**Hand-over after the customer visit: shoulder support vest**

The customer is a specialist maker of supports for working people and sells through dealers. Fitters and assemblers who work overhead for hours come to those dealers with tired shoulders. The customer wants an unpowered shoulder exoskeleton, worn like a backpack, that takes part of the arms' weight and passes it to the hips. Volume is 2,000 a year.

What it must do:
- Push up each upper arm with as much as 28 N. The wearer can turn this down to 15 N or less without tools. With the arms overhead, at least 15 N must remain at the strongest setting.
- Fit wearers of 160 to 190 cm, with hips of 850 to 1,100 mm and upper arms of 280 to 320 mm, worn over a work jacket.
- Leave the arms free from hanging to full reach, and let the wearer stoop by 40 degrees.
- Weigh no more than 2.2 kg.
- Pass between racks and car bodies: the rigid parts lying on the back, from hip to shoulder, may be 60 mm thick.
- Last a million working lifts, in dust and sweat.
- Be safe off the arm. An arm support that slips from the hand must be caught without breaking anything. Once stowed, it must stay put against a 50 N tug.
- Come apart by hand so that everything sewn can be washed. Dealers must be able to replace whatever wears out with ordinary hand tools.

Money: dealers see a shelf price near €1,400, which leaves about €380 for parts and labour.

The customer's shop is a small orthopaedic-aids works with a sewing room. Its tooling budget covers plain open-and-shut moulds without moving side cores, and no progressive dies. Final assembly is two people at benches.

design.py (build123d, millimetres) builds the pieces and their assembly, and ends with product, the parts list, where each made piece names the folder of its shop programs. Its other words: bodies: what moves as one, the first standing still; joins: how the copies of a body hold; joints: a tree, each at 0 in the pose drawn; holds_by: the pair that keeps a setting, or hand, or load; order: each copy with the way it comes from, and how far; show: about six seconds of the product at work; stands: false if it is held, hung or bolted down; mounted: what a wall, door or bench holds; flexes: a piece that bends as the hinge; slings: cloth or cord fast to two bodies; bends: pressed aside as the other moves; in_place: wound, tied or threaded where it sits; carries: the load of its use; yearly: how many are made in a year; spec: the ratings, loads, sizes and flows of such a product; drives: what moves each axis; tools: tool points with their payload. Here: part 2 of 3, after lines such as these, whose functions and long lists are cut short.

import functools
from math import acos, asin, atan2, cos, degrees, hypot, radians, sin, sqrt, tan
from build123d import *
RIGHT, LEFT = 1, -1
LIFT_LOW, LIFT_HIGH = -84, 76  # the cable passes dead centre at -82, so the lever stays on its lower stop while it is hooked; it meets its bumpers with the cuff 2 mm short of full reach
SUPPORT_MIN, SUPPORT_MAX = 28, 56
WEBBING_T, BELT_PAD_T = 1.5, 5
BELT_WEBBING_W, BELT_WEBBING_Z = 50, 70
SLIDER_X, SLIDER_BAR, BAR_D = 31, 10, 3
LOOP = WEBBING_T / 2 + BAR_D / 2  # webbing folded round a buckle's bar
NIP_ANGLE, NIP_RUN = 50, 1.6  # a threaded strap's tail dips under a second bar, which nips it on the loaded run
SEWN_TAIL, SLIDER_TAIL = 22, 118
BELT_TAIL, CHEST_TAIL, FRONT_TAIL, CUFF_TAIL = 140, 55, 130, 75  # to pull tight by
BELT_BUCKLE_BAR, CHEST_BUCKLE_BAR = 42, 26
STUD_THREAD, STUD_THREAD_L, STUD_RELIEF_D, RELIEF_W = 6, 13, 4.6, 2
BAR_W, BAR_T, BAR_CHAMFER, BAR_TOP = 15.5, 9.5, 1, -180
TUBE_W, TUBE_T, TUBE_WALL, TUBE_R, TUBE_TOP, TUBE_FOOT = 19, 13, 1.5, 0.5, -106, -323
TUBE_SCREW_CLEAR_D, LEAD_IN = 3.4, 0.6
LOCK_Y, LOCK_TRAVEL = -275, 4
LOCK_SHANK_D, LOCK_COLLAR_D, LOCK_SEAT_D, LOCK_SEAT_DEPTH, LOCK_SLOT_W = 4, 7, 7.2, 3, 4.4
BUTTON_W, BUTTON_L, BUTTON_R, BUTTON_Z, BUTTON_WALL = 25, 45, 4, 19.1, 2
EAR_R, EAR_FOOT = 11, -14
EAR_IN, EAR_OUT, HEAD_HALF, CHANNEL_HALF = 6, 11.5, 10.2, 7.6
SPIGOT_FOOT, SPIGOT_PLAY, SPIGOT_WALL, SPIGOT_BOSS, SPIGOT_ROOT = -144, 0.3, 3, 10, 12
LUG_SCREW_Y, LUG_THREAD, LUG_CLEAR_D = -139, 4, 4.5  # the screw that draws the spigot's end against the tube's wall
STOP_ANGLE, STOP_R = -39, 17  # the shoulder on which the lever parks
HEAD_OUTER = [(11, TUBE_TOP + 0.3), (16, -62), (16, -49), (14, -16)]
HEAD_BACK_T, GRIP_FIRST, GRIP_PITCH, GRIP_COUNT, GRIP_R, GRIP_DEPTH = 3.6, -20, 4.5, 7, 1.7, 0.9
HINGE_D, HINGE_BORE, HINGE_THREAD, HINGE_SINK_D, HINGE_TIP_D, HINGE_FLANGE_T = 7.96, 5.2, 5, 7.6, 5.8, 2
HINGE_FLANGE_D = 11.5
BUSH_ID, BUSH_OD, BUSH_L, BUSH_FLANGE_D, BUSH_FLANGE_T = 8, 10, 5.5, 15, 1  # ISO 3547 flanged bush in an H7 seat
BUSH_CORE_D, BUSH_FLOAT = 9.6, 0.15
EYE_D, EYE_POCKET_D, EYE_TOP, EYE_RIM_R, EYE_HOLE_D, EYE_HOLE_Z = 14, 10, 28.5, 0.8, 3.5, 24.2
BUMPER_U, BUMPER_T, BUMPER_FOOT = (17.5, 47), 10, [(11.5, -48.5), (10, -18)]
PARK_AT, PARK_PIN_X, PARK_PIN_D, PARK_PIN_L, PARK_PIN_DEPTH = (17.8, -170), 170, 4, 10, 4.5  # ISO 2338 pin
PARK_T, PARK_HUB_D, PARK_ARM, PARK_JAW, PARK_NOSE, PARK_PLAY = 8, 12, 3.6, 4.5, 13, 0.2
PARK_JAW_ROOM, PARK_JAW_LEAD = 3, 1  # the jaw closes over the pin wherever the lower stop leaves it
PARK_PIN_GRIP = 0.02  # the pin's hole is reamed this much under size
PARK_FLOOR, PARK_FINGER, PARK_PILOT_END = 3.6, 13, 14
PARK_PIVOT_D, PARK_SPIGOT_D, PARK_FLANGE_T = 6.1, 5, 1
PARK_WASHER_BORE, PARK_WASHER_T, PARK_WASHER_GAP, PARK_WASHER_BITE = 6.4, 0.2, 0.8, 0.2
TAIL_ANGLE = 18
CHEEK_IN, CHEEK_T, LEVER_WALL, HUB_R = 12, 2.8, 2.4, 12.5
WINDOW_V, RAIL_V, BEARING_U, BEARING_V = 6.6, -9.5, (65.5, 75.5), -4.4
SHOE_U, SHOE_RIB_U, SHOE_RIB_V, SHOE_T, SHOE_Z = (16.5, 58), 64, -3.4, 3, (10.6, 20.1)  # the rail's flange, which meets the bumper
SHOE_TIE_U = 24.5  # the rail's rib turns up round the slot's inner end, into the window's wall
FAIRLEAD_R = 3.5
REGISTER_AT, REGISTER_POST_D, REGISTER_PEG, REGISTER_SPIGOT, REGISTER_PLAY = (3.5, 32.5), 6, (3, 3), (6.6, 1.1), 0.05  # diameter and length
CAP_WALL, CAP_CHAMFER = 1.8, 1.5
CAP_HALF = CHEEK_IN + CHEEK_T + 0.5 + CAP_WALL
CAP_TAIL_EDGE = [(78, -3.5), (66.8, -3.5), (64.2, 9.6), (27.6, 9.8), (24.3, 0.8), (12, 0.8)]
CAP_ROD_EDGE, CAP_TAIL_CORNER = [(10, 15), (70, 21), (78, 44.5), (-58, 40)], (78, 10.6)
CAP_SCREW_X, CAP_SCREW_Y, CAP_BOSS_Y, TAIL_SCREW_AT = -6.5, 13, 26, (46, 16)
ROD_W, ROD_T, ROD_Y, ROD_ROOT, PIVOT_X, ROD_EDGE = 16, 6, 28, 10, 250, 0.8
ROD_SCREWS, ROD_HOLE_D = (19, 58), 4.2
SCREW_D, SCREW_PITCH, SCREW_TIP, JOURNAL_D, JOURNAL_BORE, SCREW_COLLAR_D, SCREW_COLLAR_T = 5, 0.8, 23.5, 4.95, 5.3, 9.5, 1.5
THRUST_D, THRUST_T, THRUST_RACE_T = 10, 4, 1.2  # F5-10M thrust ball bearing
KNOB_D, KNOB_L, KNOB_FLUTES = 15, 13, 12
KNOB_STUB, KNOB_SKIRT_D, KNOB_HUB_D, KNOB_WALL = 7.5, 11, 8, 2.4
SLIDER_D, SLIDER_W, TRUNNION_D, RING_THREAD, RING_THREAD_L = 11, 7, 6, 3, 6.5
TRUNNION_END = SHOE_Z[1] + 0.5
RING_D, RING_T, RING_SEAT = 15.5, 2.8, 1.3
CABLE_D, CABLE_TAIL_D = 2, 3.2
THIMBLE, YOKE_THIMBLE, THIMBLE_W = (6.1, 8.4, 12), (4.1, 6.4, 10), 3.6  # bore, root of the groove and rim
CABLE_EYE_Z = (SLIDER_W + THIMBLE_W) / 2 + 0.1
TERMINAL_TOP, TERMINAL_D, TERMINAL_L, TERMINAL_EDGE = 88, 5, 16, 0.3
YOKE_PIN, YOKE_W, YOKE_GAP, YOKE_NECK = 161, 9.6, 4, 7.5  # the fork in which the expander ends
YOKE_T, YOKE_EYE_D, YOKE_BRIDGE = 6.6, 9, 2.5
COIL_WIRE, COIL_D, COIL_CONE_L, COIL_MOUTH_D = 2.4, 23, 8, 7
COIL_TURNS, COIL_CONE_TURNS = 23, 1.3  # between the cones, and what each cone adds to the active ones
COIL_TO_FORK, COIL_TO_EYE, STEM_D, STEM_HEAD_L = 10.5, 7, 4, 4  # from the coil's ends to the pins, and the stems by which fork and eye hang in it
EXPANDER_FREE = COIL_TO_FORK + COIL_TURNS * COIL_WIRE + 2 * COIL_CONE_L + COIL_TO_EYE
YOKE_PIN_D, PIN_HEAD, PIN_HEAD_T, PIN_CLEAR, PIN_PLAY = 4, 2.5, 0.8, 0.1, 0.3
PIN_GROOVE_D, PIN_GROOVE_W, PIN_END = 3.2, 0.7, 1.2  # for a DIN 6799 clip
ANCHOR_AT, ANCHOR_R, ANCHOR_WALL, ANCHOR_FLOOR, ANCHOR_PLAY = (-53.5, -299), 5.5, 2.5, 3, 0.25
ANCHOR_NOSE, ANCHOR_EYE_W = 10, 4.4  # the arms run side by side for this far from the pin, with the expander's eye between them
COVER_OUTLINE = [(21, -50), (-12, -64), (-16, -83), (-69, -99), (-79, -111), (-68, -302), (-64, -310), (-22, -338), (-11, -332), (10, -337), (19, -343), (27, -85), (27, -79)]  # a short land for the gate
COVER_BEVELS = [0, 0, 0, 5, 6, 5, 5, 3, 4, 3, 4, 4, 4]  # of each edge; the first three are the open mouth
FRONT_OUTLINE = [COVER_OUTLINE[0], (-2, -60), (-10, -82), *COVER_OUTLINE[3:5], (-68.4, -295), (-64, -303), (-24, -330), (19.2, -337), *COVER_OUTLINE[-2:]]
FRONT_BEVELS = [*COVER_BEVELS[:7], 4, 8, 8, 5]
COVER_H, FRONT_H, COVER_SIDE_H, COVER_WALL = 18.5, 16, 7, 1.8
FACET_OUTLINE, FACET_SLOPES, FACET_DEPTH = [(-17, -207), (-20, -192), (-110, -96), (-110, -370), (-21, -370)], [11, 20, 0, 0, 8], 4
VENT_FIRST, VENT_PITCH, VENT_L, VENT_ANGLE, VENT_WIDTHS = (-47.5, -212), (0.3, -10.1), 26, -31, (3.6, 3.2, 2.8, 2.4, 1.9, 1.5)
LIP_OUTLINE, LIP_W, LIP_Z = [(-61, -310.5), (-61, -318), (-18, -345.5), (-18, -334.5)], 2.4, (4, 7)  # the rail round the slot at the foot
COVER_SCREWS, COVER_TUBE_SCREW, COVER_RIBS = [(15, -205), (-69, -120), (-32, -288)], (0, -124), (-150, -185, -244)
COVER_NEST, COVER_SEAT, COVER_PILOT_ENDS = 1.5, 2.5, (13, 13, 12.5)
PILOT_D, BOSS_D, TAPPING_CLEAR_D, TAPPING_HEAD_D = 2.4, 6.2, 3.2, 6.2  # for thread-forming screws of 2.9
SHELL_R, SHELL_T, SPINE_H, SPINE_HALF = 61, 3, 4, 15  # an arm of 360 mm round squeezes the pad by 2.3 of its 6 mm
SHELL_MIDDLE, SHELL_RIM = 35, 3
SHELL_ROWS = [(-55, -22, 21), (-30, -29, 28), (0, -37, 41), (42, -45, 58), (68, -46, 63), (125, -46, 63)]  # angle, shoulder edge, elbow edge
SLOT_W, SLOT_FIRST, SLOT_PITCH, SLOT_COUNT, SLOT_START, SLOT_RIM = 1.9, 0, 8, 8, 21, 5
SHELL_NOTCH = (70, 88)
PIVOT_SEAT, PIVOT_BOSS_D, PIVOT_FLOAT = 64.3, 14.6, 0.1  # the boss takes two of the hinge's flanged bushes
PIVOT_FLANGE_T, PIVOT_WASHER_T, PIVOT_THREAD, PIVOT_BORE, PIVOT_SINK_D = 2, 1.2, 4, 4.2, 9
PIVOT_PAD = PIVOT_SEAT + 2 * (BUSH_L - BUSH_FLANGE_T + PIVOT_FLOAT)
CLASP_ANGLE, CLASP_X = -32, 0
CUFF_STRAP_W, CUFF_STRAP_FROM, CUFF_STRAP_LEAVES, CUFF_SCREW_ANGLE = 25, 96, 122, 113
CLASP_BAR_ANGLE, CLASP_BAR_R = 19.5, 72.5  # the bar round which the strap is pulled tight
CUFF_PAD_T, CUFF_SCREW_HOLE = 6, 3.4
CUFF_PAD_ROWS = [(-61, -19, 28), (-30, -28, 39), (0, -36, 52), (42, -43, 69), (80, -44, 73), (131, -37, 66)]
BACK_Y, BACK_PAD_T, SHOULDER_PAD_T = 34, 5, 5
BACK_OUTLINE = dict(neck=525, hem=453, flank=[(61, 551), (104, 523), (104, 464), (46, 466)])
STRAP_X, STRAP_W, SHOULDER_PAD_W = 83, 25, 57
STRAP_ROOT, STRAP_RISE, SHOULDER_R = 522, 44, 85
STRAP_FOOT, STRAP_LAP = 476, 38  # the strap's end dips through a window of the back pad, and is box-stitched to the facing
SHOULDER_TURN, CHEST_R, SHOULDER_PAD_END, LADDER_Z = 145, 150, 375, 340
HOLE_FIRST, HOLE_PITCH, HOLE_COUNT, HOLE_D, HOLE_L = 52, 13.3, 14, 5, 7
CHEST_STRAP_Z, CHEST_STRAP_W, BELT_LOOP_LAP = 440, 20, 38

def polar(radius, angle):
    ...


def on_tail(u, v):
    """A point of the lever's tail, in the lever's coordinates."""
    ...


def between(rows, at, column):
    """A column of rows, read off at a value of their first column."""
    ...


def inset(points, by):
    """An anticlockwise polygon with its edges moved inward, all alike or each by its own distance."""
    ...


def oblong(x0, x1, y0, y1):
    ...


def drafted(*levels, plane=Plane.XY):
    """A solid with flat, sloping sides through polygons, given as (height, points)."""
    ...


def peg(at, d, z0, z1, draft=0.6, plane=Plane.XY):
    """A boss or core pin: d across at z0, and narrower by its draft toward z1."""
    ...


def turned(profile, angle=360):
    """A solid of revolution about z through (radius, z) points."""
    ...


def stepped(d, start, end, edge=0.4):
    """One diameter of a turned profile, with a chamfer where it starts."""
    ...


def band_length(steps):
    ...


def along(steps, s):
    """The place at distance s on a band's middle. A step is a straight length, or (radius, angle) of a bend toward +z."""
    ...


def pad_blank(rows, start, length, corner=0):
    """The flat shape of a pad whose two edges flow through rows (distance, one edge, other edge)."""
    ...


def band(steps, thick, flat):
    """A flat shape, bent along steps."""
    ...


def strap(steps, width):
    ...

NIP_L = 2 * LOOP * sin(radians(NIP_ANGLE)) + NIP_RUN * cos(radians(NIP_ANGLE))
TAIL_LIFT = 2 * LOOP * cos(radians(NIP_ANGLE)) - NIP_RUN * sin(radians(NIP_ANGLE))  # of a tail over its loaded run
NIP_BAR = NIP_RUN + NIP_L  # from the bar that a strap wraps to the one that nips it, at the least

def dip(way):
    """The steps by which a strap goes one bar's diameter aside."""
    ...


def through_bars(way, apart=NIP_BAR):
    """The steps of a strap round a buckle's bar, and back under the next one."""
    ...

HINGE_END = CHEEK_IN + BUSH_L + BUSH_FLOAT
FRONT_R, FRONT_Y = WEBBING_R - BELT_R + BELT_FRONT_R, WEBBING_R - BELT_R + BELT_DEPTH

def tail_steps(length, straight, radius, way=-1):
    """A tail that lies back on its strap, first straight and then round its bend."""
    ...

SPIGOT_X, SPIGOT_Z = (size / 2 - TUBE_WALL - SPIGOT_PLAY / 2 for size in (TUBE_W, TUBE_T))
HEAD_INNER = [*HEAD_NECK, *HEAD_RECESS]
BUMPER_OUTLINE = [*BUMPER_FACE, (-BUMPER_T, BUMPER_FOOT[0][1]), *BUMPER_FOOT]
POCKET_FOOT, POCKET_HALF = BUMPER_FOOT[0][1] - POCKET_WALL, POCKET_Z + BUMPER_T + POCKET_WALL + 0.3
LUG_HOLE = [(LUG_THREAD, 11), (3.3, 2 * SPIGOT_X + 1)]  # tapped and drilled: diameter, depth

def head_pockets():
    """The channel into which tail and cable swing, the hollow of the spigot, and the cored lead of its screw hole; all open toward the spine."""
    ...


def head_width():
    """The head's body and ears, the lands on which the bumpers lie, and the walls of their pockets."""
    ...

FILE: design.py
def hinge_head_casting():
    with BuildPart() as head:
        with BuildSketch():
            Circle(EAR_R)
            Polygon((0, 0), *HEAD_INNER, *HEAD_OUTER, polar(STOP_R, STOP_ANGLE), align=None)
            grips = [GRIP_FIRST - k * GRIP_PITCH for k in range(GRIP_COUNT)]
            with Locations(*[(between([(y, x) for x, y in HEAD_OUTER[2:]], y, 1) + GRIP_R - GRIP_DEPTH, y) for y in grips]):
                Circle(GRIP_R, mode=Mode.SUBTRACT)
        extrude(amount=POCKET_HALF + 1, both=True)
        add(head_width(), mode=Mode.INTERSECT)
        half = [(SPIGOT_FOOT, SPIGOT_Z - LEAD_IN), (SPIGOT_FOOT + 2 * LEAD_IN, SPIGOT_Z), (TUBE_TOP + 1, SPIGOT_Z)]
        spigot = [(y, -z) for y, z in half] + half[::-1]
        nose = [(-TUBE_W, SPIGOT_FOOT - 1), (SPIGOT_X - 3 * LEAD_IN, SPIGOT_FOOT - 1), (SPIGOT_X + LEAD_IN, SPIGOT_FOOT + 3), (SPIGOT_X + LEAD_IN, 0), (-TUBE_W, 0)]
        add(drafted((-SPIGOT_X, spigot), (SPIGOT_X, inset(spigot, 0.15)), plane=Plane.YZ) & drafted((-10, nose), (10, nose)))
        add(head_pockets(), mode=Mode.SUBTRACT)
    return head.part


def make_hinge_head():
    """Each ear is tapped and countersunk for its own half of the hinge, so that the cable can pass between them through the hinge's axis."""
    with BuildPart() as head:
        add(hinge_head_casting())
        add([peg((0, 0), HINGE_THREAD, -EAR_OUT, EAR_OUT, 0), peg(COVER_TUBE_SCREW, TUBE_SCREW_CLEAR_D, -TUBE_T, TUBE_T, 0)], mode=Mode.SUBTRACT)
        add([peg((0, 0), HINGE_SINK_D, ear * EAR_OUT, ear * (EAR_OUT - 2), 45) for ear in (1, -1)], mode=Mode.SUBTRACT)
        add([peg((LUG_SCREW_Y, 0), d, -SPIGOT_X, depth - SPIGOT_X, 0, Plane.YZ) for d, depth in LUG_HOLE], mode=Mode.SUBTRACT)
    return head.part


def make_bumper():
    """Cut from sheet, and glued in its pocket, whose walls keep it from buckling."""
    with BuildPart() as wedge:
        with BuildSketch():
            Polygon(*BUMPER_OUTLINE, align=None)
        extrude(amount=BUMPER_T)
    return wedge.part


HINGE_TOP = HINGE_END + HINGE_FLANGE_T
HINGE_SLEEVE = [*((d / 2, EAR_OUT + (d - HINGE_SINK_D) / 2) for d in (HINGE_TIP_D, HINGE_D)), (HINGE_D / 2, HINGE_END)]
HINGE_FLANGE = stepped(HINGE_FLANGE_D, HINGE_TOP, HINGE_END, 0.8)


def make_hinge_pin():
    """The rear half of the hinge: a flanged sleeve, whose cone its screw clamps in the head's ear."""
    with BuildPart() as pin:
        add(turned([(HINGE_BORE / 2, HINGE_SLEEVE[0][1]), *HINGE_SLEEVE, *HINGE_FLANGE[::-1], (HINGE_BORE / 2, HINGE_TOP)]))
    return pin.part


def make_cord_eye():
    """The wearer's half of the hinge: the same sleeve with a cup round its screw. The back cord is tied in a loop through the cup's wall, and can't come off whichever way it pulls."""
    with BuildPart() as eye:
        with BuildSketch(Plane.XZ) as section:
            Polygon((HINGE_BORE / 2, HINGE_SLEEVE[0][1]), *HINGE_SLEEVE, (EYE_D / 2, HINGE_END), (EYE_D / 2, EYE_TOP), (EYE_POCKET_D / 2 + LEAD_IN, EYE_TOP), (EYE_POCKET_D / 2, EYE_TOP - LEAD_IN),
                    (EYE_POCKET_D / 2, HINGE_TOP), (HINGE_BORE / 2, HINGE_TOP), align=None)
            fillet(section.vertices().group_by(Axis.X)[-1].sort_by(Axis.Y)[-1], EYE_RIM_R)
        revolve(axis=Axis.Z)
        add(peg((0, EYE_HOLE_Z), EYE_HOLE_D, -EYE_D, EYE_D, 0, Plane.YZ), mode=Mode.SUBTRACT)
    return eye.part


# ---------------------------------------------------------------- Lever

CAP_OUTLINE = [on_tail(*p) for p in CAP_TAIL_EDGE] + CAP_ROD_EDGE + [on_tail(*CAP_TAIL_CORNER)]
CAP_OPEN_EDGES = 8
CAP_ROOF = inset(CAP_OUTLINE, [1.5] * CAP_OPEN_EDGES + [CAP_WALL, CAP_WALL + 0.3, CAP_TAIL_EDGE[0][0] - BEARING_U[1]])[CAP_OPEN_EDGES:]
LUG = [polar(r, STOP_ANGLE - LIFT_LOW) for r in (EAR_R + 0.8, STOP_R + 0.5)]
LEVER_UPPER = [LUG[1], (19, 16.8), (68.5, 22), *CAP_ROOF]
LEVER_BOX = [on_tail(BEARING_U[1], BEARING_V), on_tail(BEARING_U[0], BEARING_V), on_tail(BEARING_U[0], WINDOW_V), on_tail(13, WINDOW_V),
             (CAP_SCREW_X - 3.4, CAP_SCREW_Y), (3.5, CAP_SCREW_Y), LUG[0], *LEVER_UPPER]
BUSH_SEAT = CHEEK_IN + BUSH_L - BUSH_FLANGE_T
# The rail under the slider's slot is a beam of angle section: a flange on its outer face, a rib on its inner
SHOE = [on_tail(u, v) for u, v in oblong(*SHOE_U, RAIL_V, RAIL_V + SHOE_T)][::-1]
SHOE_RIB = [on_tail(u, v) for u, v in [(SHOE_U[0], RAIL_V), (SHOE_RIB_U, RAIL_V), (SHOE_RIB_U, SHOE_RIB_V), (SHOE_TIE_U, SHOE_RIB_V), (SHOE_TIE_U, WINDOW_V + 1), (SHOE_U[0], WINDOW_V + 1)]][::-1]
# Screws through the lever: place, thread, the halves' inner and outer seat, head's and nut's pocket
LEVER_SCREWS = [*[((x, ROD_Y), 4, ROD_T / 2, 5, 7.6, 7.2) for x in ROD_SCREWS], (on_tail(*TAIL_SCREW_AT), 3, 0, 3.6, 6, 5.7)]


def screw_pockets(nuts):
    """The pockets for the heads, or for the nuts, of the screws that close the lever, and the hollow of the register post."""
    top = CHEEK_IN + CHEEK_T
    hexagon = lambda at, flats: [(at[0] + x, at[1] + y) for x, y in (polar(flats / sqrt(3), a) for a in range(0, 360, 60))]
    pockets = [drafted((seat, hexagon(at, nut)), (top, hexagon(at, nut + 0.25))) if nuts else peg(at, head + 0.2, top, seat) for at, _, _, seat, head, nut in LEVER_SCREWS]
    return [*pockets, peg(REGISTER_AT, REGISTER_PEG[0], top, REGISTER_PEG[1] + LEVER_WALL)]


def lever_half(nuts):
    """A cheek with walls that meet the other half's at z = 0, where a peg and a spigot register the two."""
    journal = Plane((0, 0, 0), z_dir=(*on_tail(1, 0), 0))
    with BuildPart() as half:
        add(drafted((0, inset(LEVER_BOX, 0.12)), (CHEEK_IN, LEVER_BOX)))
        fillet(half.edges().sort_by_distance((*LEVER_BOX[1], CHEEK_IN / 2))[0], FAIRLEAD_R)  # the cable lies on it while the bumpers are squeezed
        add(drafted((0, inset(LEVER_BOX, LEVER_WALL - 0.12)), (CHEEK_IN, inset(LEVER_BOX, LEVER_WALL))), mode=Mode.SUBTRACT)
        props = [oblong(x - 0.9, x + 0.9, CAP_SCREW_Y + 1, CAP_BOSS_Y - 1) for x in (CAP_SCREW_X - 2.45, CAP_SCREW_X + 2.45)]
        for rib in (oblong(CAP_SCREW_X - 6, 7, CAP_BOSS_Y - 2, CAP_BOSS_Y + 0.1), oblong(37.5, 39.5, 20.5, 40), *props):
            add(drafted((0, inset(rib, 0.12)), (CHEEK_IN, rib)))
        add(drafted((SHOE_Z[0], inset(SHOE_RIB, 0.02)), (CHEEK_IN, SHOE_RIB)))
        add([peg(at, head + 4.4, CHEEK_IN, floor) for at, _, floor, _, head, _ in LEVER_SCREWS] + [peg(REGISTER_AT, REGISTER_POST_D, CHEEK_IN, 0)])
        for at, (d, length) in ((REGISTER_AT, REGISTER_PEG), (LEVER_SCREWS[2][0], REGISTER_SPIGOT)):
            if nuts:
                add(peg(at, d + REGISTER_PLAY, 0, length + 0.2, 0), mode=Mode.SUBTRACT)
            else:
                add([peg(at, d, 0, 0.4 - length, 0), peg(at, d, 0.4 - length, -length, 45)])
        with BuildSketch(Plane.XY.offset(CHEEK_IN)):
            Polygon(on_tail(BEARING_U[1], BEARING_V), on_tail(BEARING_U[0], RAIL_V), on_tail(0, RAIL_V), polar(HUB_R, -25), *LEVER_UPPER, align=None)
            Circle(HUB_R)
            with Locations(on_tail((SUPPORT_MIN + SUPPORT_MAX) / 2, 0)):
                SlotCenterToCenter(SUPPORT_MAX - SUPPORT_MIN, TRUNNION_D + 0.3, rotation=-TAIL_ANGLE, mode=Mode.SUBTRACT)
        extrude(amount=CHEEK_T)
        add([peg((0, 0), BUSH_FLANGE_D, CHEEK_IN + CHEEK_T, BUSH_SEAT), drafted((CHEEK_IN + CHEEK_T, SHOE), (SHOE_Z[1], inset(SHOE, 0.04)))])
        add([peg((0, 0), BUSH_CORE_D, CHEEK_IN, BUSH_SEAT, 0), *screw_pockets(nuts)], mode=Mode.SUBTRACT)
        add([peg(at, d + 0.4, -CHEEK_T, CHEEK_IN, 0) for at, d, *_ in LEVER_SCREWS], mode=Mode.SUBTRACT)
        with BuildSketch():
            root, low, high = ROD_ROOT - 0.5, ROD_Y - ROD_W / 2 - 0.2, ROD_Y + ROD_W / 2 + 0.2
            Polygon((root, low), (36, low), (36, low - 3), (90, low - 3), (90, high), (root, high), align=None)
        extrude(amount=ROD_T / 2, both=True, mode=Mode.SUBTRACT)
        add(peg((0, 0), JOURNAL_BORE, BEARING_U[0] - 1, BEARING_U[1] + 1, 0, journal), mode=Mode.SUBTRACT)
        add([peg((0, CAP_SCREW_X), TAPPING_CLEAR_D, CAP_SCREW_Y - 1, CAP_BOSS_Y + 1, 0, Plane.ZX), peg((0, CAP_SCREW_X), BOSS_D + 1, CAP_BOSS_Y + 5, 45, 0, Plane.ZX)], mode=Mode.SUBTRACT)
    return half.part


def reamed_half(nuts):
    with BuildPart() as half:
        add(lever_half(nuts))
        add([peg((0, 0), BUSH_OD, CHEEK_IN, BUSH_SEAT, 0), peg((0, 0), BUSH_OD + LEAD_IN, BUSH_SEAT, BUSH_SEAT - 1, 45)], mode=Mode.SUBTRACT)
    return half.part


def make_lever_screw_half():
    return reamed_half(nuts=False)


def make_lever_nut_half():
    return reamed_half(nuts=True).mirror(Plane.XY)


def cap_room():
    """The inside of the lever cap, running out past its open edges."""
    outline = inset(CAP_OUTLINE, [-1.5] * CAP_OPEN_EDGES + [CAP_WALL] * 3)
    half = CAP_HALF - CAP_WALL
    return drafted((-20, outline), (20, outline)) & drafted((0, oblong(-half, half, -90, 90)), (45, oblong(0.42 - half, half - 0.42, -90, 90)), plane=Plane.ZX)


def cap_skin():
    bevelled = inset(CAP_OUTLINE, [0] * CAP_OPEN_EDGES + [CAP_CHAMFER + 0.4] * 3)
    shoulder = CAP_HALF - CAP_CHAMFER - 0.4
    with BuildPart() as skin:
        add(drafted((-CAP_HALF, bevelled), (-shoulder, CAP_OUTLINE), (shoulder, CAP_OUTLINE), (CAP_HALF, bevelled)))
        add(drafted((0, oblong(-CAP_HALF, CAP_HALF, -90, 90)), (45, oblong(0.42 - CAP_HALF, CAP_HALF - 0.42, -90, 90)), plane=Plane.ZX), mode=Mode.INTERSECT)
    return skin.part


def make_lever_cap():
    """The grey hood over the lever; a screw from below draws it down, and is reached between the cheeks."""
    collar = on_tail(CAP_TAIL_EDGE[0][0] - 1, 0)
    with BuildPart() as cap:
        add(cap_skin())
        add(cap_room(), mode=Mode.SUBTRACT)
        add(peg((0, CAP_SCREW_X), BOSS_D + 0.2, 41, CAP_BOSS_Y, plane=Plane.ZX))
        add(peg((0, CAP_SCREW_X), PILOT_D, CAP_BOSS_Y, 39.5, plane=Plane.ZX), mode=Mode.SUBTRACT)
        with BuildSketch(Plane.YZ.offset(collar[0] - 5)):
            with Locations((collar[1] - 4.5, 0)):
                SlotCenterToCenter(10, THRUST_D + 1.2)
        extrude(amount=10, mode=Mode.SUBTRACT)
    return cap.part


ROD_BACK = ROD_ROOT - PIVOT_X
PARK_PIN_HOLE = [(PARK_PIN_D - PARK_PIN_GRIP, PARK_PIN_DEPTH), (PARK_PIN_D - 0.2, PARK_PIN_DEPTH + 0.5)]  # reamed and drilled: diameter, depth
ROD_SECTION = [(y * (ROD_W / 2 - dy), z * (ROD_T / 2 - dz)) for y, z in ((1, 1), (-1, 1), (-1, -1), (1, -1)) for dy, dz in ((0, ROD_EDGE), (ROD_EDGE, 0))[::y * z]]


def make_arm_rod():
    """The origin is the cuff's pivot; the cuff lies toward -z."""
    with BuildPart() as rod:
        with BuildSketch(Plane.YZ.offset(ROD_BACK)):
            Polygon(*ROD_SECTION, align=None)
        extrude(amount=ROD_W / 2 - ROD_BACK)
        with BuildSketch():
            Rectangle(ROD_W, 2 * ROD_W, align=(Align.MIN, Align.CENTER))
            Circle(ROD_W / 2, mode=Mode.SUBTRACT)
            Circle(PIVOT_THREAD / 2)  # tapped right through
            with Locations(*[(x - PIVOT_X, 0) for x in ROD_SCREWS]):
                Circle(ROD_HOLE_D / 2)
        extrude(amount=ROD_T, both=True, mode=Mode.SUBTRACT)
        add([peg((PARK_PIN_X - PIVOT_X, 0), d, -ROD_T / 2, depth - ROD_T / 2, 0) for d, depth in PARK_PIN_HOLE], mode=Mode.SUBTRACT)
        add(peg((PARK_PIN_X - PIVOT_X, 0), PARK_PIN_D + LEAD_IN, -ROD_T / 2, 1 - ROD_T / 2, 45), mode=Mode.SUBTRACT)
    return rod.part


# ---------------------------------------------------------------- Park hook

PARK_REACH = Vector(PARK_PIN_X, ROD_Y).rotate(Axis.Z, LIFT_LOW) - Vector(PARK_AT)
PARK_R, PARK_SWING = PARK_REACH.length, 90 - degrees(atan2(PARK_REACH.Y, PARK_REACH.X))
PARK_SEAT = PARK_FLOOR + PARK_T + PARK_WASHER_GAP
PARK_BACK = PARK_HUB_D / 2 + PARK_PLAY  # from the pivot to the recess's wall
PARK_PIVOT_PROFILE = [*stepped(PARK_SPIGOT_D, PARK_FLOOR - COVER_WALL + 0.2, PARK_FLOOR, 0.3), *stepped(PARK_PIVOT_D, PARK_FLOOR, PARK_SEAT, 0), *stepped(PARK_HUB_D, PARK_SEAT, PARK_SEAT + PARK_FLANGE_T, 0)]


def make_park_hook():
    """Its jaw follows a circle about the pivot, so that no pull on the cuff opens it; a finger behind its nose swings it out. It turns over for the left side."""
    seat, jaw = PARK_PIN_D / 2, PARK_R + PARK_PIN_D / 2 + PARK_JAW_ROOM
    tip = sqrt(jaw ** 2 - PARK_JAW ** 2)
    outline = [(0, -seat), (PARK_HUB_D, seat), (jaw - 1, seat), (jaw, seat - 1), (tip, PARK_JAW_LEAD - PARK_JAW), (tip + PARK_JAW_LEAD, -PARK_JAW), (PARK_R + PARK_NOSE, -PARK_JAW),
               (PARK_R + PARK_NOSE, PARK_ARM - PARK_JAW - 1), (jaw + PARK_ARM, PARK_ARM - PARK_JAW + 1), (jaw + PARK_ARM - 1, PARK_BACK - 1), (jaw, PARK_BACK), (0, seat + PARK_ARM)]
    with BuildPart() as hook:
        for end in (PARK_T / 2, -PARK_T / 2):
            add([drafted((0, outline), (end, inset(outline, 0.04))), peg((0, 0), PARK_HUB_D, 0, end)])
        add([peg((0, 0), PARK_PIVOT_D + PARK_PLAY, 0, end, -0.6) for end in (PARK_T / 2, -PARK_T / 2)], mode=Mode.SUBTRACT)
    return hook.part


def make_hook_pivot():
    """A shouldered sleeve, spigoted in the front cover and screwed into the rear one. A wave washer under its flange keeps the hook where it is put."""
    with BuildPart() as pivot:
        add(turned([(TAPPING_CLEAR_D / 2, PARK_PIVOT_PROFILE[0][1]), *PARK_PIVOT_PROFILE, (TAPPING_CLEAR_D / 2, PARK_PIVOT_PROFILE[-1][1])]))
    return pivot.part


# ---------------------------------------------------------------- Support adjuster

JOURNAL = (BEARING_U[0] - 0.1, BEARING_U[1] + THRUST_T)
KNOB_SEAT, KNOB_FOOT = JOURNAL[1] + SCREW_COLLAR_T, CAP_TAIL_EDGE[0][0] + 0.4
SCREW_END, SCREW_CLIP = KNOB_SEAT + KNOB_STUB, JOURNAL[0] - PIN_GROOVE_W
SCREW_SHOULDER = SCREW_CLIP - PIN_END
SCREW_STUB = [*stepped(SCREW_D, SCREW_END, KNOB_SEAT), *stepped(SCREW_COLLAR_D, KNOB_SEAT, JOURNAL[1], 0)]
SCREW_SHANK = stepped(SCREW_D, SCREW_TIP, JOURNAL[0], 0.6)
SCREW_GROOVES = [(PIN_GROOVE_D, SCREW_CLIP, JOURNAL[0]), (3.8, SCREW_SHOULDER - RELIEF_W, SCREW_SHOULDER)]  # for the clip, and the thread's relief


def make_adjuster_screw():
    """z is the distance from the hinge. The cable draws its collar against a thrust bearing, and a clip holds it the other way; the knob is pressed on its knurled end."""
    with BuildPart() as screw:
        add(turned([(0, SCREW_END), (0, SCREW_TIP), *SCREW_SHANK, *stepped(JOURNAL_D, *JOURNAL, 0), *SCREW_STUB[::-1]]))
        add([turned(oblong(d / 2, SCREW_D, z0, z1)) for d, z0, z1 in SCREW_GROOVES], mode=Mode.SUBTRACT)
    return screw.part


def make_adjuster_knob():
    """Its skirt covers the thrust bearing."""
    seat, floor = KNOB_SEAT - KNOB_FOOT, KNOB_L - KNOB_WALL
    with BuildPart() as knob:
        add(peg((0, 0), KNOB_D, 0, KNOB_L, 1))
        chamfer(knob.edges().group_by(Axis.Z)[-1], 0.6)
        add([peg(polar(KNOB_D / 2 + 0.7, 360 * (k + 0.5) / KNOB_FLUTES), 2.6, KNOB_L, 1.5) for k in range(KNOB_FLUTES)], mode=Mode.SUBTRACT)
        add(peg((0, 0), KNOB_SKIRT_D, 0, floor), mode=Mode.SUBTRACT)
        add(peg((0, 0), KNOB_HUB_D, floor, seat))
        add([peg((0, 0), SCREW_D - 0.08, seat, floor, 0), peg((0, 0), SCREW_D + LEAD_IN, seat, seat + 1, 45)], mode=Mode.SUBTRACT)
    return knob.part


SLIDER_PROFILE = [*stepped(TRUNNION_D, TRUNNION_END, SLIDER_W / 2, 0.3), (SLIDER_D / 2, SLIDER_W / 2)]
SLIDER_HOLE = [(RING_THREAD, RING_THREAD_L), (2.5, RING_THREAD_L + 2)]  # tapped and drilled: diameter, depth


def make_slider():
    """The nut of the adjuster screw; its trunnions carry the cable's thimbles and run in the lever's slots."""
    half = [(0, TRUNNION_END), *SLIDER_PROFILE]
    with BuildPart() as slider:
        add(turned(half + [(r, -z) for r, z in reversed(half)]))
        Cylinder(SCREW_D / 2, 2 * SLIDER_D, rotation=(0, 90, 0), mode=Mode.SUBTRACT)
        add([peg((0, 0), d, end * TRUNNION_END, end * (TRUNNION_END - depth), 0) for d, depth in SLIDER_HOLE for end in (1, -1)], mode=Mode.SUBTRACT)
    return slider.part


def make_indicator_ring():
    with BuildPart() as ring:
        add(turned([(1.65, 0), (RING_D / 2, 0), (RING_D / 2, RING_T - 0.7), (RING_D / 2 - 0.7, RING_T), (4.3, RING_T), (3.6, RING_SEAT), (1.65, RING_SEAT)]))
    return ring.part


# ---------------------------------------------------------------- Cable and expander

def thimble(bore, root, rim):
    """The bearing of a cable eye: it lies fast in the cord, and turns on its pin."""
    with BuildPart() as ring:
        with BuildSketch(Plane.XZ):
            Polygon(*oblong(bore / 2, rim / 2, -THIMBLE_W / 2, THIMBLE_W / 2), align=None)
            with Locations((root / 2 + CABLE_D, 0)):
                SlotCenterToCenter(CABLE_D, CABLE_D, mode=Mode.SUBTRACT)
        revolve(axis=Axis.Z)
    return ring.part


def make_thimble():
    return thimble(*THIMBLE)


def make_yoke_thimble():
    return thimble(*YOKE_THIMBLE)

def make_load_cable():
    """One length of braided cord, doubled. Its bight goes round the yoke's thimble, and its ends are spliced round the slider's, either side of the adjuster screw."""
    eye_r, bight_r = ((root + CABLE_D) / 2 for _, root, _ in (THIMBLE, YOKE_THIMBLE))
    top, foot = TERMINAL_TOP - 2, TERMINAL_TOP + TERMINAL_L + 3
    leaves = degrees(asin(bight_r / (YOKE_PIN - foot)))
    legs = [(Vector(0, -eye_r, z), Vector(0, -top - 1, z / 9)) for z in (CABLE_EYE_Z, -CABLE_EYE_Z)]
    legs += [(Vector(polar(bight_r, angle)) - Vector(0, YOKE_PIN), Vector(way * CABLE_D / 4, 1 - foot)) for way, angle in ((1, leaves), (-1, 180 - leaves))]
    with BuildPart() as cable:
        with Locations((0, 0, CABLE_EYE_Z), (0, 0, -CABLE_EYE_Z)):
            Torus(eye_r, CABLE_D / 2 - 0.02)
        with Locations(Pos(0, -YOKE_PIN, 0) * Rot(0, 0, -90)):
            Torus(bight_r, CABLE_D / 2 - 0.02)
        add(peg((0, 0), CABLE_TAIL_D, -top, -foot, 0, Plane.ZX))
        for start, end in legs:
            add(Solid.make_cylinder(CABLE_D / 2 - 0.1, (end - start).length, Plane(start, z_dir=end - start)))
    return cable.part


TERMINAL_PROFILE = stepped(TERMINAL_D, TERMINAL_L, 0, TERMINAL_EDGE)


def make_cable_terminal():
    """A ferrule, crimped round both runs of the cable to gather them. The load passes through it unbroken, and none hangs on the crimp."""
    with BuildPart() as terminal:
        add(turned([(CABLE_TAIL_D / 2, 0), (CABLE_TAIL_D / 2, TERMINAL_L - TERMINAL_EDGE), (CABLE_TAIL_D / 2 + TERMINAL_EDGE, TERMINAL_L), *TERMINAL_PROFILE]))
    return terminal.part


def expander(side):
    """The spring as fitted, hanging toward -y from the pin of its fork. Fork and eye each have a stem, whose head lies in the last two turns of a cone."""
    bore, mouth = COIL_D / 2 - COIL_WIRE, COIL_MOUTH_D / 2
    head = mouth + (bore - mouth) * STEM_HEAD_L / COIL_CONE_L
    cone = COIL_CONE_L + (side.expander_length - EXPANDER_FREE) * COIL_CONE_TURNS / (COIL_TURNS + 2 * COIL_CONE_TURNS)

    def coned_end(y, inward, stem):
        section = [(COIL_D / 2, cone), (head + COIL_WIRE, STEM_HEAD_L), (mouth + COIL_WIRE, 0), (STEM_D / 2, 0), (STEM_D / 2, -stem), (0, -stem), (0, STEM_HEAD_L), (head, STEM_HEAD_L), (bore, cone)]
        return [(r, y + inward * s) for r, s in section]

    with BuildPart() as spring:
        with BuildSketch():
            Circle(YOKE_EYE_D / 2)
            Rectangle(YOKE_T, YOKE_NECK + YOKE_BRIDGE, align=(Align.CENTER, Align.MAX))
            Circle((YOKE_PIN_D + PIN_CLEAR) / 2, mode=Mode.SUBTRACT)
        extrude(amount=YOKE_W / 2, both=True)
        Box(2 * YOKE_EYE_D, 2 * YOKE_NECK, YOKE_GAP, mode=Mode.SUBTRACT)
        with BuildSketch():
            Polygon(*coned_end(-COIL_TO_FORK, -1, COIL_TO_FORK - YOKE_NECK), *reversed(coned_end(COIL_TO_EYE - side.expander_length, 1, COIL_TO_EYE)), align=None)
        revolve(axis=Axis.Y)
        with Locations((0, -side.expander_length)):
            Cylinder(YOKE_EYE_D / 2, ANCHOR_EYE_W)
            Cylinder((YOKE_PIN_D + PIN_CLEAR) / 2, ANCHOR_EYE_W, mode=Mode.SUBTRACT)
    return spring.part


ANCHOR_X, ANCHOR_Z, ANCHOR_HOLE = TUBE_W / 2 + ANCHOR_WALL, YOKE_W / 2, YOKE_PIN_D + PIN_CLEAR
# The outer face of an arm, as half width and x: it runs from the nose into the socket's side wall
ANCHOR_ARM = [(ANCHOR_Z, ANCHOR_AT[0] - ANCHOR_NOSE), (ANCHOR_Z, ANCHOR_AT[0] + ANCHOR_NOSE), (TUBE_T / 2 + ANCHOR_WALL, -ANCHOR_X - 0.1)]


def anchor_gap():
    """The room between the anchor's arms."""
    top, foot = ANCHOR_AT[1] + ANCHOR_R + 2, TUBE_FOOT - ANCHOR_FLOOR - 1
    half = [(z - ANCHOR_WALL, x) for z, x in ANCHOR_ARM]
    gap = half + [(-z, x) for z, x in half[::-1]]
    return drafted((foot, inset(gap, -0.35)), (top, gap), plane=Plane.ZX)


def anchor_seat():
    """The socket for the tube."""
    seat, rim = oblong(-TUBE_T / 2, TUBE_T / 2, -TUBE_W / 2, TUBE_W / 2), ANCHOR_AT[1]
    return drafted((TUBE_FOOT, inset(seat, -ANCHOR_PLAY / 2)), (rim - 1, inset(seat, -ANCHOR_PLAY / 2 - 0.21)), (rim, inset(seat, -ANCHOR_PLAY / 2 - 0.21 - LEAD_IN)), plane=Plane.ZX)


def cord_anchor_moulding():
    x, y = ANCHOR_AT
    half = [*ANCHOR_ARM, (TUBE_T / 2 + ANCHOR_WALL, ANCHOR_X)]
    foot, plan = TUBE_FOOT - ANCHOR_FLOOR, half + [(-a, b) for a, b in half[::-1]]
    with BuildPart() as anchor:
        with BuildSketch():
            Polygon(polar(ANCHOR_R, 240) + Vector(x, y), (-ANCHOR_X - 2, foot), (ANCHOR_X + 1, foot), (ANCHOR_X + 1, y), (-ANCHOR_X - 2, y), polar(ANCHOR_R, 85) + Vector(x, y), align=None)
            with Locations(ANCHOR_AT):
                Circle(ANCHOR_R)
        extrude(amount=TUBE_T, both=True)
        add(drafted((foot, inset(plan, 0.26)), (y, plan), (y + ANCHOR_R + 1, inset(plan, 0.1)), plane=Plane.ZX), mode=Mode.INTERSECT)
        add([anchor_gap(), anchor_seat()], mode=Mode.SUBTRACT)
        with Locations((0, TUBE_FOOT, 0)):
            Box(TUBE_W - 2 * TUBE_WALL, 4 * ANCHOR_FLOOR, TUBE_T - 2 * TUBE_WALL, mode=Mode.SUBTRACT)
    return anchor.part


def make_cord_anchor():
    """A cap on the tube's foot. The expander draws it against the tube's end, and a rib of each cover half lies under it."""
    with BuildPart() as anchor:
        add(cord_anchor_moulding())
        add(peg(ANCHOR_AT, ANCHOR_HOLE, -ANCHOR_Z, ANCHOR_Z, 0), mode=Mode.SUBTRACT)
    return anchor.part


YOKE_GRIP = YOKE_W + PIN_PLAY


def clevis_pin_profile(d, grip):
    return [*stepped(d, -grip - PIN_GROOVE_W - PIN_END, 0), *stepped(d + PIN_HEAD, 0, PIN_HEAD_T, 0)]


def clevis_pin(d, grip):
    """It is drawn out to change the expander; z = 0 is under its head."""
    profile = clevis_pin_profile(d, grip)
    with BuildPart() as pin:
        add(turned([(0, PIN_HEAD_T), (0, profile[0][1]), *profile]))
        add(turned(oblong(PIN_GROOVE_D / 2, d, -grip - PIN_GROOVE_W, -grip)), mode=Mode.SUBTRACT)
    return pin.part


def make_yoke_pin():
    return clevis_pin(YOKE_PIN_D, YOKE_GRIP)


# ---------------------------------------------------------------- Covers

COVER_BOSSES = [*((at, COVER_NEST) for at in COVER_SCREWS), (COVER_TUBE_SCREW, TUBE_T / 2)]


def facet(lower):
    """The sunk field of the rear cover, as a cutter."""
    return drafted((COVER_H - FACET_DEPTH - lower, inset(FACET_OUTLINE, FACET_SLOPES)), (COVER_H + 1 - lower, inset(FACET_OUTLINE, [-s / FACET_DEPTH for s in FACET_SLOPES])))


def hook_recess(wall=0):
    """The recess of the front cover in which the park hook lies, open at the flank; grown by the wall, its inside."""
    x, y = PARK_AT
    floor = inset(oblong(x - PARK_BACK, x + PARK_HUB_D, y - PARK_HUB_D / 2 - 1, y + PARK_R + PARK_NOSE + PARK_FINGER), -wall)
    return drafted((PARK_FLOOR - wall, floor), (FRONT_H + 1, inset(floor, -0.15)))


def cover_form(rear):
    return (COVER_OUTLINE, COVER_BEVELS, COVER_H) if rear else (FRONT_OUTLINE, FRONT_BEVELS, FRONT_H)


def cover_room(rear):
    """The inside of a cover half, running out past its mouth."""
    outline, bevels, height = cover_form(rear)
    rise, roof = height - COVER_SIDE_H, height - COVER_WALL
    walls = [COVER_WALL * hypot(1, b / rise) if b else -3 for b in bevels]
    shrunk = [w + 0.2 + max(b, 0.3) * (roof - COVER_SIDE_H) / rise for w, b in zip(walls, bevels)]
    room = drafted((0, inset(outline, walls)), (COVER_SIDE_H, inset(outline, [w + 0.2 for w in walls])), (roof, inset(outline, shrunk)))
    return room - (facet(COVER_WALL) if rear else hook_recess(COVER_WALL))


def cover_skin(rear):
    """The outside of a cover half: with the sunk field at the rear, with the hook's recess and the pockets for the screws' heads in front."""
    outline, bevels, height = cover_form(rear)
    with BuildPart() as skin:
        add(drafted((0, outline), (COVER_SIDE_H, inset(outline, 0.2)), (height, inset(outline, [0.2 + max(b, 0.3) for b in bevels]))))
        add(facet(0) if rear else [hook_recess(), *(peg(at, TAPPING_HEAD_D + 0.2, height, foot + COVER_SEAT) for at, foot in COVER_BOSSES)], mode=Mode.SUBTRACT)
    return skin.part


def cover_lip():
    """The rail at the rear half's foot, round the slot that the cover drains by."""
    slot = inset(LIP_OUTLINE, [LIP_W, LIP_W, LIP_W, -3])
    return drafted((LIP_Z[0], LIP_OUTLINE), (LIP_Z[1], inset(LIP_OUTLINE, 0.1))) - drafted((LIP_Z[0], slot), (LIP_Z[1], inset(slot, -0.1)))


@functools.cache
def cover_half(rear):
    """The right cover's rear half or the left cover's front half, open toward -z. The front half has the screws' seats, the rear half their bosses."""
    tube, height = TUBE_T / 2, cover_form(rear)[2]
    strut = oblong(-BAR_W / 2 - 0.6, BAR_W / 2 + 0.6, -345, TUBE_FOOT - ANCHOR_FLOOR)
    with BuildPart() as room:
        add(cover_room(rear))
        for y in COVER_RIBS:
            for rib, foot in ((oblong(-8, 30, y - 0.7, y + 0.7), tube), (oblong(TUBE_W / 2, 30, y - 0.7, y + 0.7), 0)):
                add(drafted((foot, inset(rib, 0.18 - foot / 100)), (height, rib)), mode=Mode.SUBTRACT)
        under = oblong(-2, 30, TUBE_FOOT - ANCHOR_FLOOR - 1.5, TUBE_FOOT - ANCHOR_FLOOR - 0.1)
        add(drafted((BAR_T / 2 + 1, inset(under, 0.12)), (height, under)), mode=Mode.SUBTRACT)
        outside = BOSS_D + 0.3 if rear else TAPPING_HEAD_D + 3.6
        add([peg(at, outside, height, 0) for at in COVER_SCREWS + [PARK_AT] * rear] + [peg(COVER_TUBE_SCREW, outside, height, tube)], mode=Mode.SUBTRACT)
    with BuildPart() as half:
        add([cover_skin(rear), cover_lip()] if rear else cover_skin(rear))
        add([room.part, drafted((0, inset(strut, -0.2)), (BAR_T / 2 + 0.6, strut))], mode=Mode.SUBTRACT)
        if rear:
            add([peg(at, BOSS_D - 0.1, 0, -COVER_NEST, 5) for at in COVER_SCREWS] + [peg(PARK_AT, BOSS_D - 0.1, 0, COVER_WALL - PARK_FLOOR, 5)])
            add(peg(PARK_AT, PILOT_D, COVER_WALL - PARK_FLOOR, PARK_PILOT_END), mode=Mode.SUBTRACT)
            add([peg(at, PILOT_D, -COVER_NEST, end) for at, end in zip(COVER_SCREWS, COVER_PILOT_ENDS)] + [peg(COVER_TUBE_SCREW, PILOT_D, tube, COVER_H - COVER_WALL)], mode=Mode.SUBTRACT)
            with BuildSketch(Plane.XY.offset(COVER_H - FACET_DEPTH - COVER_WALL)):
                for k, width in enumerate(VENT_WIDTHS):
                    with Locations((VENT_FIRST[0] + k * VENT_PITCH[0], VENT_FIRST[1] + k * VENT_PITCH[1])):
                        SlotOverall(VENT_L, width, rotation=VENT_ANGLE)
                with Locations((0, LOCK_Y)):
                    RectangleRounded(BUTTON_W + 1.2, BUTTON_L + 1.2, BUTTON_R + 0.6)
            extrude(amount=COVER_H, mode=Mode.SUBTRACT)
        else:
            add([peg(at, TAPPING_CLEAR_D, 0, height, 0) for at, _ in COVER_BOSSES] + [peg((0, LOCK_Y), LOCK_COLLAR_D + 1, 0, height, 0)], mode=Mode.SUBTRACT)
            add([peg(at, BOSS_D + 0.1, 0, COVER_NEST, 5) for at in COVER_SCREWS] + [peg(PARK_AT, PARK_SPIGOT_D + 0.1, 0, PARK_FLOOR, 0)], mode=Mode.SUBTRACT)
    return half.part


def make_rear_cover_right():
    return cover_half(rear=True)


def make_rear_cover_left():
    return cover_half(rear=True).mirror(Plane.XY)


def make_front_cover_right():
    return cover_half(rear=False).mirror(Plane.XY)


def make_front_cover_left():
    return cover_half(rear=False).moved(Location())


# ---------------------------------------------------------------- Cuff

SPINE_R = SHELL_R + SPINE_H + SHELL_T
CUFF_PAD_R, CUFF_STRAP_R = SHELL_R - CUFF_PAD_T / 2, SPINE_R + WEBBING_T / 2
CUFF_PAD_STEPS = [(CUFF_PAD_R, CUFF_PAD_ROWS[0][0] - CUFF_PAD_ROWS[-1][0])]
# The strap bends over the shell's rim, hugs the arm, and rises to the clasp, where its tail is pulled tight: arms of about 250 to 360 mm round
HUG_R, RIM_BEND = SHELL_R - CUFF_PAD_T + WEBBING_T / 2, Vector(CUFF_STRAP_R - LOOP, NIP_RUN)
RIM_TURN, CLASP_TURN = degrees(acos((HUG_R - LOOP) / RIM_BEND.length) + atan2(RIM_BEND.Y, RIM_BEND.X)), degrees(acos((HUG_R + LOOP) / CLASP_BAR_R))
CLASP_RISE = CLASP_BAR_R * sin(radians(CLASP_TURN))
CUFF_STRAP_STEPS = [(CUFF_STRAP_R, CUFF_STRAP_FROM - CUFF_STRAP_LEAVES), NIP_RUN, (LOOP, -RIM_TURN), sqrt(RIM_BEND.length ** 2 - (HUG_R - LOOP) ** 2),
                    (HUG_R, CUFF_STRAP_LEAVES + RIM_TURN + CLASP_TURN + CLASP_BAR_ANGLE - CLASP_ANGLE - 360), CLASP_RISE, *through_bars(1), *tail_steps(CUFF_TAIL, CLASP_RISE - NIP_BAR, HUG_R, 1)]
CUFF_SCREW_AT = CUFF_STRAP_R * radians(CUFF_SCREW_ANGLE - CUFF_STRAP_FROM)


def on_shell(angle, radius, x=0):
    """A frame on the right shell, whose z axis is its middle."""
    return Rot(angle - SHELL_MIDDLE, 0, 0) * Pos(x, 0, radius)


def shell_y(angle):
    return on_shell(angle, SHELL_R + SHELL_T / 2).position.Y


def shell_inside(grow=0):
    """The half drum inside the shell, with the ridge that makes its spine; grown by the wall, the shell's outside."""
    r, top = SHELL_R + grow, SPINE_HALF - (SHELL_T - grow) / 2
    outline = [(-70, 0), (70, 0), (70, r), (top + SPINE_H, r), (top, r + SPINE_H), (-top, r + SPINE_H), (-top - SPINE_H, r), (-70, r)]
    return Solid.revolve(Face(Wire.make_polygon(outline)), 180, Axis.X)


def shell_trim():
    """The shell's outline, seen along its middle."""
    edges = [(row[1], shell_y(row[0])) for row in SHELL_ROWS[1:-1]], [(row[2], shell_y(row[0])) for row in SHELL_ROWS[1:-1]]
    (_, x0, x1), (_, x2, x3) = SHELL_ROWS[0], SHELL_ROWS[-1]
    out = SPINE_R + 2
    outline = [(x0, out), (x0, SHELL_R), *edges[0], (x2 + 1, -out), (x3 - 1, -out), *edges[1][::-1], (x1, SHELL_R), (x1, out)]
    return drafted((SHELL_RIM, outline), (out, inset(outline, 0.8)))


# The pivot's boss stands askew in the mould: one flank slopes with the draw, and so do the cores of its bore
PIVOT_FRAME, PIVOT_SKEW = Plane(on_shell(0, 0)), tan(radians(SHELL_MIDDLE + 1))


def pivot_boss():
    height = PIVOT_PAD - SPINE_R + 2.5
    with BuildPart() as boss:
        for drop in (0, height):
            with BuildSketch(PIVOT_FRAME.offset(PIVOT_PAD - drop)):
                with Locations((0, drop * PIVOT_SKEW / 2)):
                    SlotCenterToCenter(0.2 + drop * PIVOT_SKEW, PIVOT_BOSS_D + drop / 30, rotation=90)
        loft(ruled=True)
    return boss.part


def pivot_cores():
    """As much of the bore as each half of the mould can reach: from outside, and from inside."""
    bore = peg((0, 0), BUSH_CORE_D, PIVOT_SEAT, PIVOT_PAD, 0, PIVOT_FRAME)
    draw = (PIVOT_FRAME.z_dir - PIVOT_FRAME.y_dir * PIVOT_SKEW) * (PIVOT_PAD - PIVOT_SEAT)
    return [bore & Solid.extrude(Face(Wire.make_circle(BUSH_CORE_D / 2 - 0.05, PIVOT_FRAME.offset(face))), draw * way) for face, way in ((PIVOT_PAD, -1), (PIVOT_SEAT, 1))]


@functools.cache
def cuff_shell_moulding():
    with BuildPart() as shell:
        add(shell_inside(SHELL_T))
        add(pivot_boss())
        add(shell_inside(), mode=Mode.SUBTRACT)
        add(shell_trim(), mode=Mode.INTERSECT)
        add(peg((0, 0), BUSH_FLANGE_D, PIVOT_SEAT, PIVOT_SEAT + 2, -45, PIVOT_FRAME))
        add(pivot_cores(), mode=Mode.SUBTRACT)
        cuts = []
        for k in range(SLOT_COUNT):
            angle = SLOT_FIRST + k * SLOT_PITCH
            y = shell_y(angle)
            cuts.append(oblong(SLOT_START, between(SHELL_ROWS, angle, 2) - SLOT_RIM, y - SLOT_W / 2, y + SLOT_W / 2))
            if k:
                cuts.append(oblong(between(SHELL_ROWS, angle, 1) + SLOT_RIM, -SLOT_START, y - SLOT_W / 2, y + SLOT_W / 2))
        cuts += [oblong(x0, x1, shell_y(SHELL_NOTCH[1]), shell_y(SHELL_NOTCH[0])) for x0, x1 in ((-70, -SLOT_START - 2), (SLOT_START + 2, 70))]
        add([drafted((SPINE_R - 40, inset(cut, 0.25)), (SPINE_R, inset(cut, -0.15))) for cut in cuts], mode=Mode.SUBTRACT)
    return shell.part


SHELL_HOLES = [(CLASP_ANGLE, CLASP_X, 3.4), (CUFF_SCREW_ANGLE, 0, CUFF_SCREW_HOLE)]


def make_cuff_shell_right():
    with BuildPart() as shell:
        add(cuff_shell_moulding())
        add([peg((0, 0), d, SHELL_R, SPINE_R + 2, 0, Plane(on_shell(angle, 0, x))) for angle, x, d in SHELL_HOLES], mode=Mode.SUBTRACT)
        add([peg((0, 0), BUSH_OD, PIVOT_SEAT, PIVOT_PAD, 0, PIVOT_FRAME), peg((0, 0), BUSH_OD + LEAD_IN, PIVOT_PAD, PIVOT_PAD - 1, 45, PIVOT_FRAME)], mode=Mode.SUBTRACT)
    return shell.part


def make_cuff_shell_left():
    return make_cuff_shell_right().mirror(Plane.XY)


PIVOT_L = PIVOT_PAD - PIVOT_SEAT + 2 * (BUSH_FLANGE_T + PIVOT_FLOAT)
PIVOT_TOP = PIVOT_L + PIVOT_FLANGE_T
PIVOT_SLEEVE, PIVOT_FLANGE = stepped(HINGE_D, 0, PIVOT_L, 0.3), stepped(BUSH_FLANGE_D, PIVOT_TOP, PIVOT_L, 0.5)


def make_cuff_pivot():
    """A flanged sleeve, on which the cuff's two bushes run. A countersunk screw clamps it on the arm rod, over a thrust washer whose face is z = 0."""
    with BuildPart() as pivot:
        add(turned([(PIVOT_BORE / 2, 0), *PIVOT_SLEEVE, *PIVOT_FLANGE[::-1], (PIVOT_SINK_D / 2, PIVOT_TOP), (PIVOT_BORE / 2, PIVOT_TOP - (PIVOT_SINK_D - PIVOT_BORE) / 2)]))
    return pivot.part


def cuff_pad_blank(hand):
    rows = [(CUFF_PAD_R * radians(angle), hand * x0, hand * x1) for angle, x0, x1 in CUFF_PAD_ROWS]
    return pad_blank(rows, rows[0][0], band_length(CUFF_PAD_STEPS))


def make_cuff_pad_right():
    return band(CUFF_PAD_STEPS, CUFF_PAD_T, cuff_pad_blank(RIGHT))


def make_cuff_pad_left():
    return band(CUFF_PAD_STEPS, CUFF_PAD_T, cuff_pad_blank(LEFT))


def make_cuff_strap():
    with BuildPart() as loop:
        add(strap(CUFF_STRAP_STEPS, CUFF_STRAP_W))
        with Locations(along(CUFF_STRAP_STEPS, CUFF_SCREW_AT)):
            Cylinder(CUFF_SCREW_HOLE / 2, 3 * WEBBING_T, mode=Mode.SUBTRACT)
    return loop.part


def make_clasp_base():
    """The fixed half of a magnetic clasp; its underside fits the shell's spine at z = 0."""
    with BuildPart() as base:
        with BuildSketch(Plane.XY.offset(-2)):
            RectangleRounded(30, 27, 4)
        extrude(amount=6, taper=5)
        with Locations((0, 0, -SPINE_R)):
            Cylinder(SPINE_R, 40, rotation=(0, 90, 0), mode=Mode.SUBTRACT)
        Cylinder(1.5, 7.2, mode=Mode.SUBTRACT)
    return base.part


def make_clasp_hook():
    """The green half of the clasp, with a finger ridge, and a ladder lock toward +y for the strap."""
    wrap = Vector(polar(CLASP_BAR_R, 90 - CLASP_BAR_ANGLE)) - Vector(0, SPINE_R)
    nip = wrap + Vector(NIP_BAR, TAIL_LIFT).rotate(Axis.Z, -CLASP_BAR_ANGLE - CLASP_TURN)
    inside = CUFF_STRAP_W / 2 + 0.5
    with BuildPart() as hook:
        with BuildSketch(Plane.XY.offset(4)):
            RectangleRounded(25, 21, 4)
        extrude(amount=4, taper=15)
        with BuildSketch(Plane.XY.offset(8)):
            SlotOverall(15, 4)
        extrude(amount=1.5, taper=15)
        with BuildSketch(Plane.YZ):
            Polygon((8, 4), (15, 4), wrap + Vector(-2, -1.5), nip + Vector(-1.5, -2), nip + Vector(2.5, -1.5), nip + Vector(2, 2), wrap + Vector(1.5, 2.5), (15, 6.5), (8, 6.5), align=None)
        extrude(amount=inside + 2.2, both=True)
        with Locations((0, 17, 0)):
            Box(2 * inside, 30, 30, align=(Align.CENTER, Align.MIN, Align.CENTER), mode=Mode.SUBTRACT)
        with Locations(*[(0, bar.X, bar.Y) for bar in (wrap, nip)]):
            Cylinder(BAR_D / 2, 2 * inside + 1, rotation=(0, 90, 0))
    return hook.part


def make_pull_loop():
    """A loop of cord, tied to the clasp's hook."""
    with BuildPart() as loop:
        with BuildLine():
            CenterArc((0, 0), 4.5, 90, 180)
            Line((0, -4.5), (16, -4.5))
            CenterArc((16, 0), 4.5, 270, 180)
            Line((16, 4.5), (0, 4.5))
        with BuildSketch(Plane((0, 4.5, 0), x_dir=(0, 0, 1), z_dir=(-1, 0, 0))):
            Circle(1.5)
        sweep()
    return loop.part


# ---------------------------------------------------------------- Harness

STRAP_REAR_Y, STRAP_FRONT_Y = BACK_Y + 1.5 * WEBBING_T + BACK_PAD_T, FRONT_Y + TAIL_LIFT + WEBBING_T
CHEST_TURN = radians(180 - SHOULDER_TURN)
CHEST_SLOPE = (STRAP_FRONT_Y - STRAP_REAR_Y - SHOULDER_R * (1 + cos(CHEST_TURN)) - CHEST_R * (1 - cos(CHEST_TURN))) / sin(CHEST_TURN)
CHEST_Z = STRAP_ROOT + STRAP_RISE + (SHOULDER_R - CHEST_R) * sin(CHEST_TURN) - CHEST_SLOPE * cos(CHEST_TURN)
PAD_UNDER = (WEBBING_T + SHOULDER_PAD_T) / 2


def over_shoulder(inside, end_z, rise=STRAP_RISE):
    return [rise, (SHOULDER_R - inside, SHOULDER_TURN), CHEST_SLOPE, (CHEST_R - inside, 180 - SHOULDER_TURN), CHEST_Z - end_z]


SHOULDER_PAD_STEPS = over_shoulder(PAD_UNDER, SHOULDER_PAD_END)
STRAP_JOG_RUN = (BACK_PAD_T - 2 * LOOP * (1 - cos(radians(NIP_ANGLE)))) / sin(radians(NIP_ANGLE))
STRAP_JOG_TOP = STRAP_FOOT + STRAP_LAP + NIP_L + (STRAP_JOG_RUN - NIP_RUN) * cos(radians(NIP_ANGLE))
STRAP_END = [STRAP_LAP, (LOOP, NIP_ANGLE), STRAP_JOG_RUN, (LOOP, -NIP_ANGLE)]
SHOULDER_STRAP_STEPS = [*STRAP_END, *over_shoulder(0, LADDER_Z + SLIDER_BAR, STRAP_ROOT + STRAP_RISE - STRAP_JOG_TOP), (LOOP, -180), SEWN_TAIL]
STRAP_HOLES = [band_length(STRAP_END) + STRAP_ROOT - STRAP_JOG_TOP + HOLE_FIRST + k * HOLE_PITCH for k in range(HOLE_COUNT)]
STRAP_WINDOWS = [oblong(x - STRAP_W / 2 - 0.5, x + STRAP_W / 2 + 0.5, STRAP_FOOT - 1, STRAP_JOG_TOP + 0.5) for x in (STRAP_X, -STRAP_X)]
# The front strap is sewn into a loop round the belt's webbing and its tail, which slide through it
FRONT_STRAP_FOOT, FRONT_STRAP_RISE = BELT_WEBBING_Z - BELT_WEBBING_W / 2, BELT_WEBBING_W + 1
FRONT_STRAP_START = FRONT_STRAP_FOOT + FRONT_STRAP_RISE + NIP_L + BELT_LOOP_LAP
FRONT_STRAP_STEPS = [BELT_LOOP_LAP, *dip(-1), FRONT_STRAP_RISE, (WEBBING_T + TAIL_LIFT / 2, 180), LADDER_Z - FRONT_STRAP_FOOT, *through_bars(-1, SLIDER_BAR), FRONT_TAIL]
CHEST_STRAP_STEPS = [STRAP_X + STRAP_W / 2 - CHEST_BUCKLE_BAR, *through_bars(1), CHEST_TAIL]


def back_blank(neck, hem, flank):
    """The flat shape of the yoke between the shoulder blades; y is the height."""
    other = [(-x, y) for x, y in flank]
    with BuildSketch() as flat:
        with BuildLine():
            ThreePointArc(other[0], (0, neck), flank[0])
            ThreePointArc(other[-1], (0, hem), flank[-1])
            Polyline(*flank)
            Polyline(*other)
        make_face()
        fillet(flat.vertices(), 3)
    return flat.sketch


def make_back_pad():
    with BuildPart() as pad:
        extrude(back_blank(**BACK_OUTLINE), BACK_PAD_T, dir=(0, 0, 1))
        with BuildSketch():
            for window in STRAP_WINDOWS:
                Polygon(*window, align=None)
        extrude(amount=BACK_PAD_T, mode=Mode.SUBTRACT)
    return pad.part
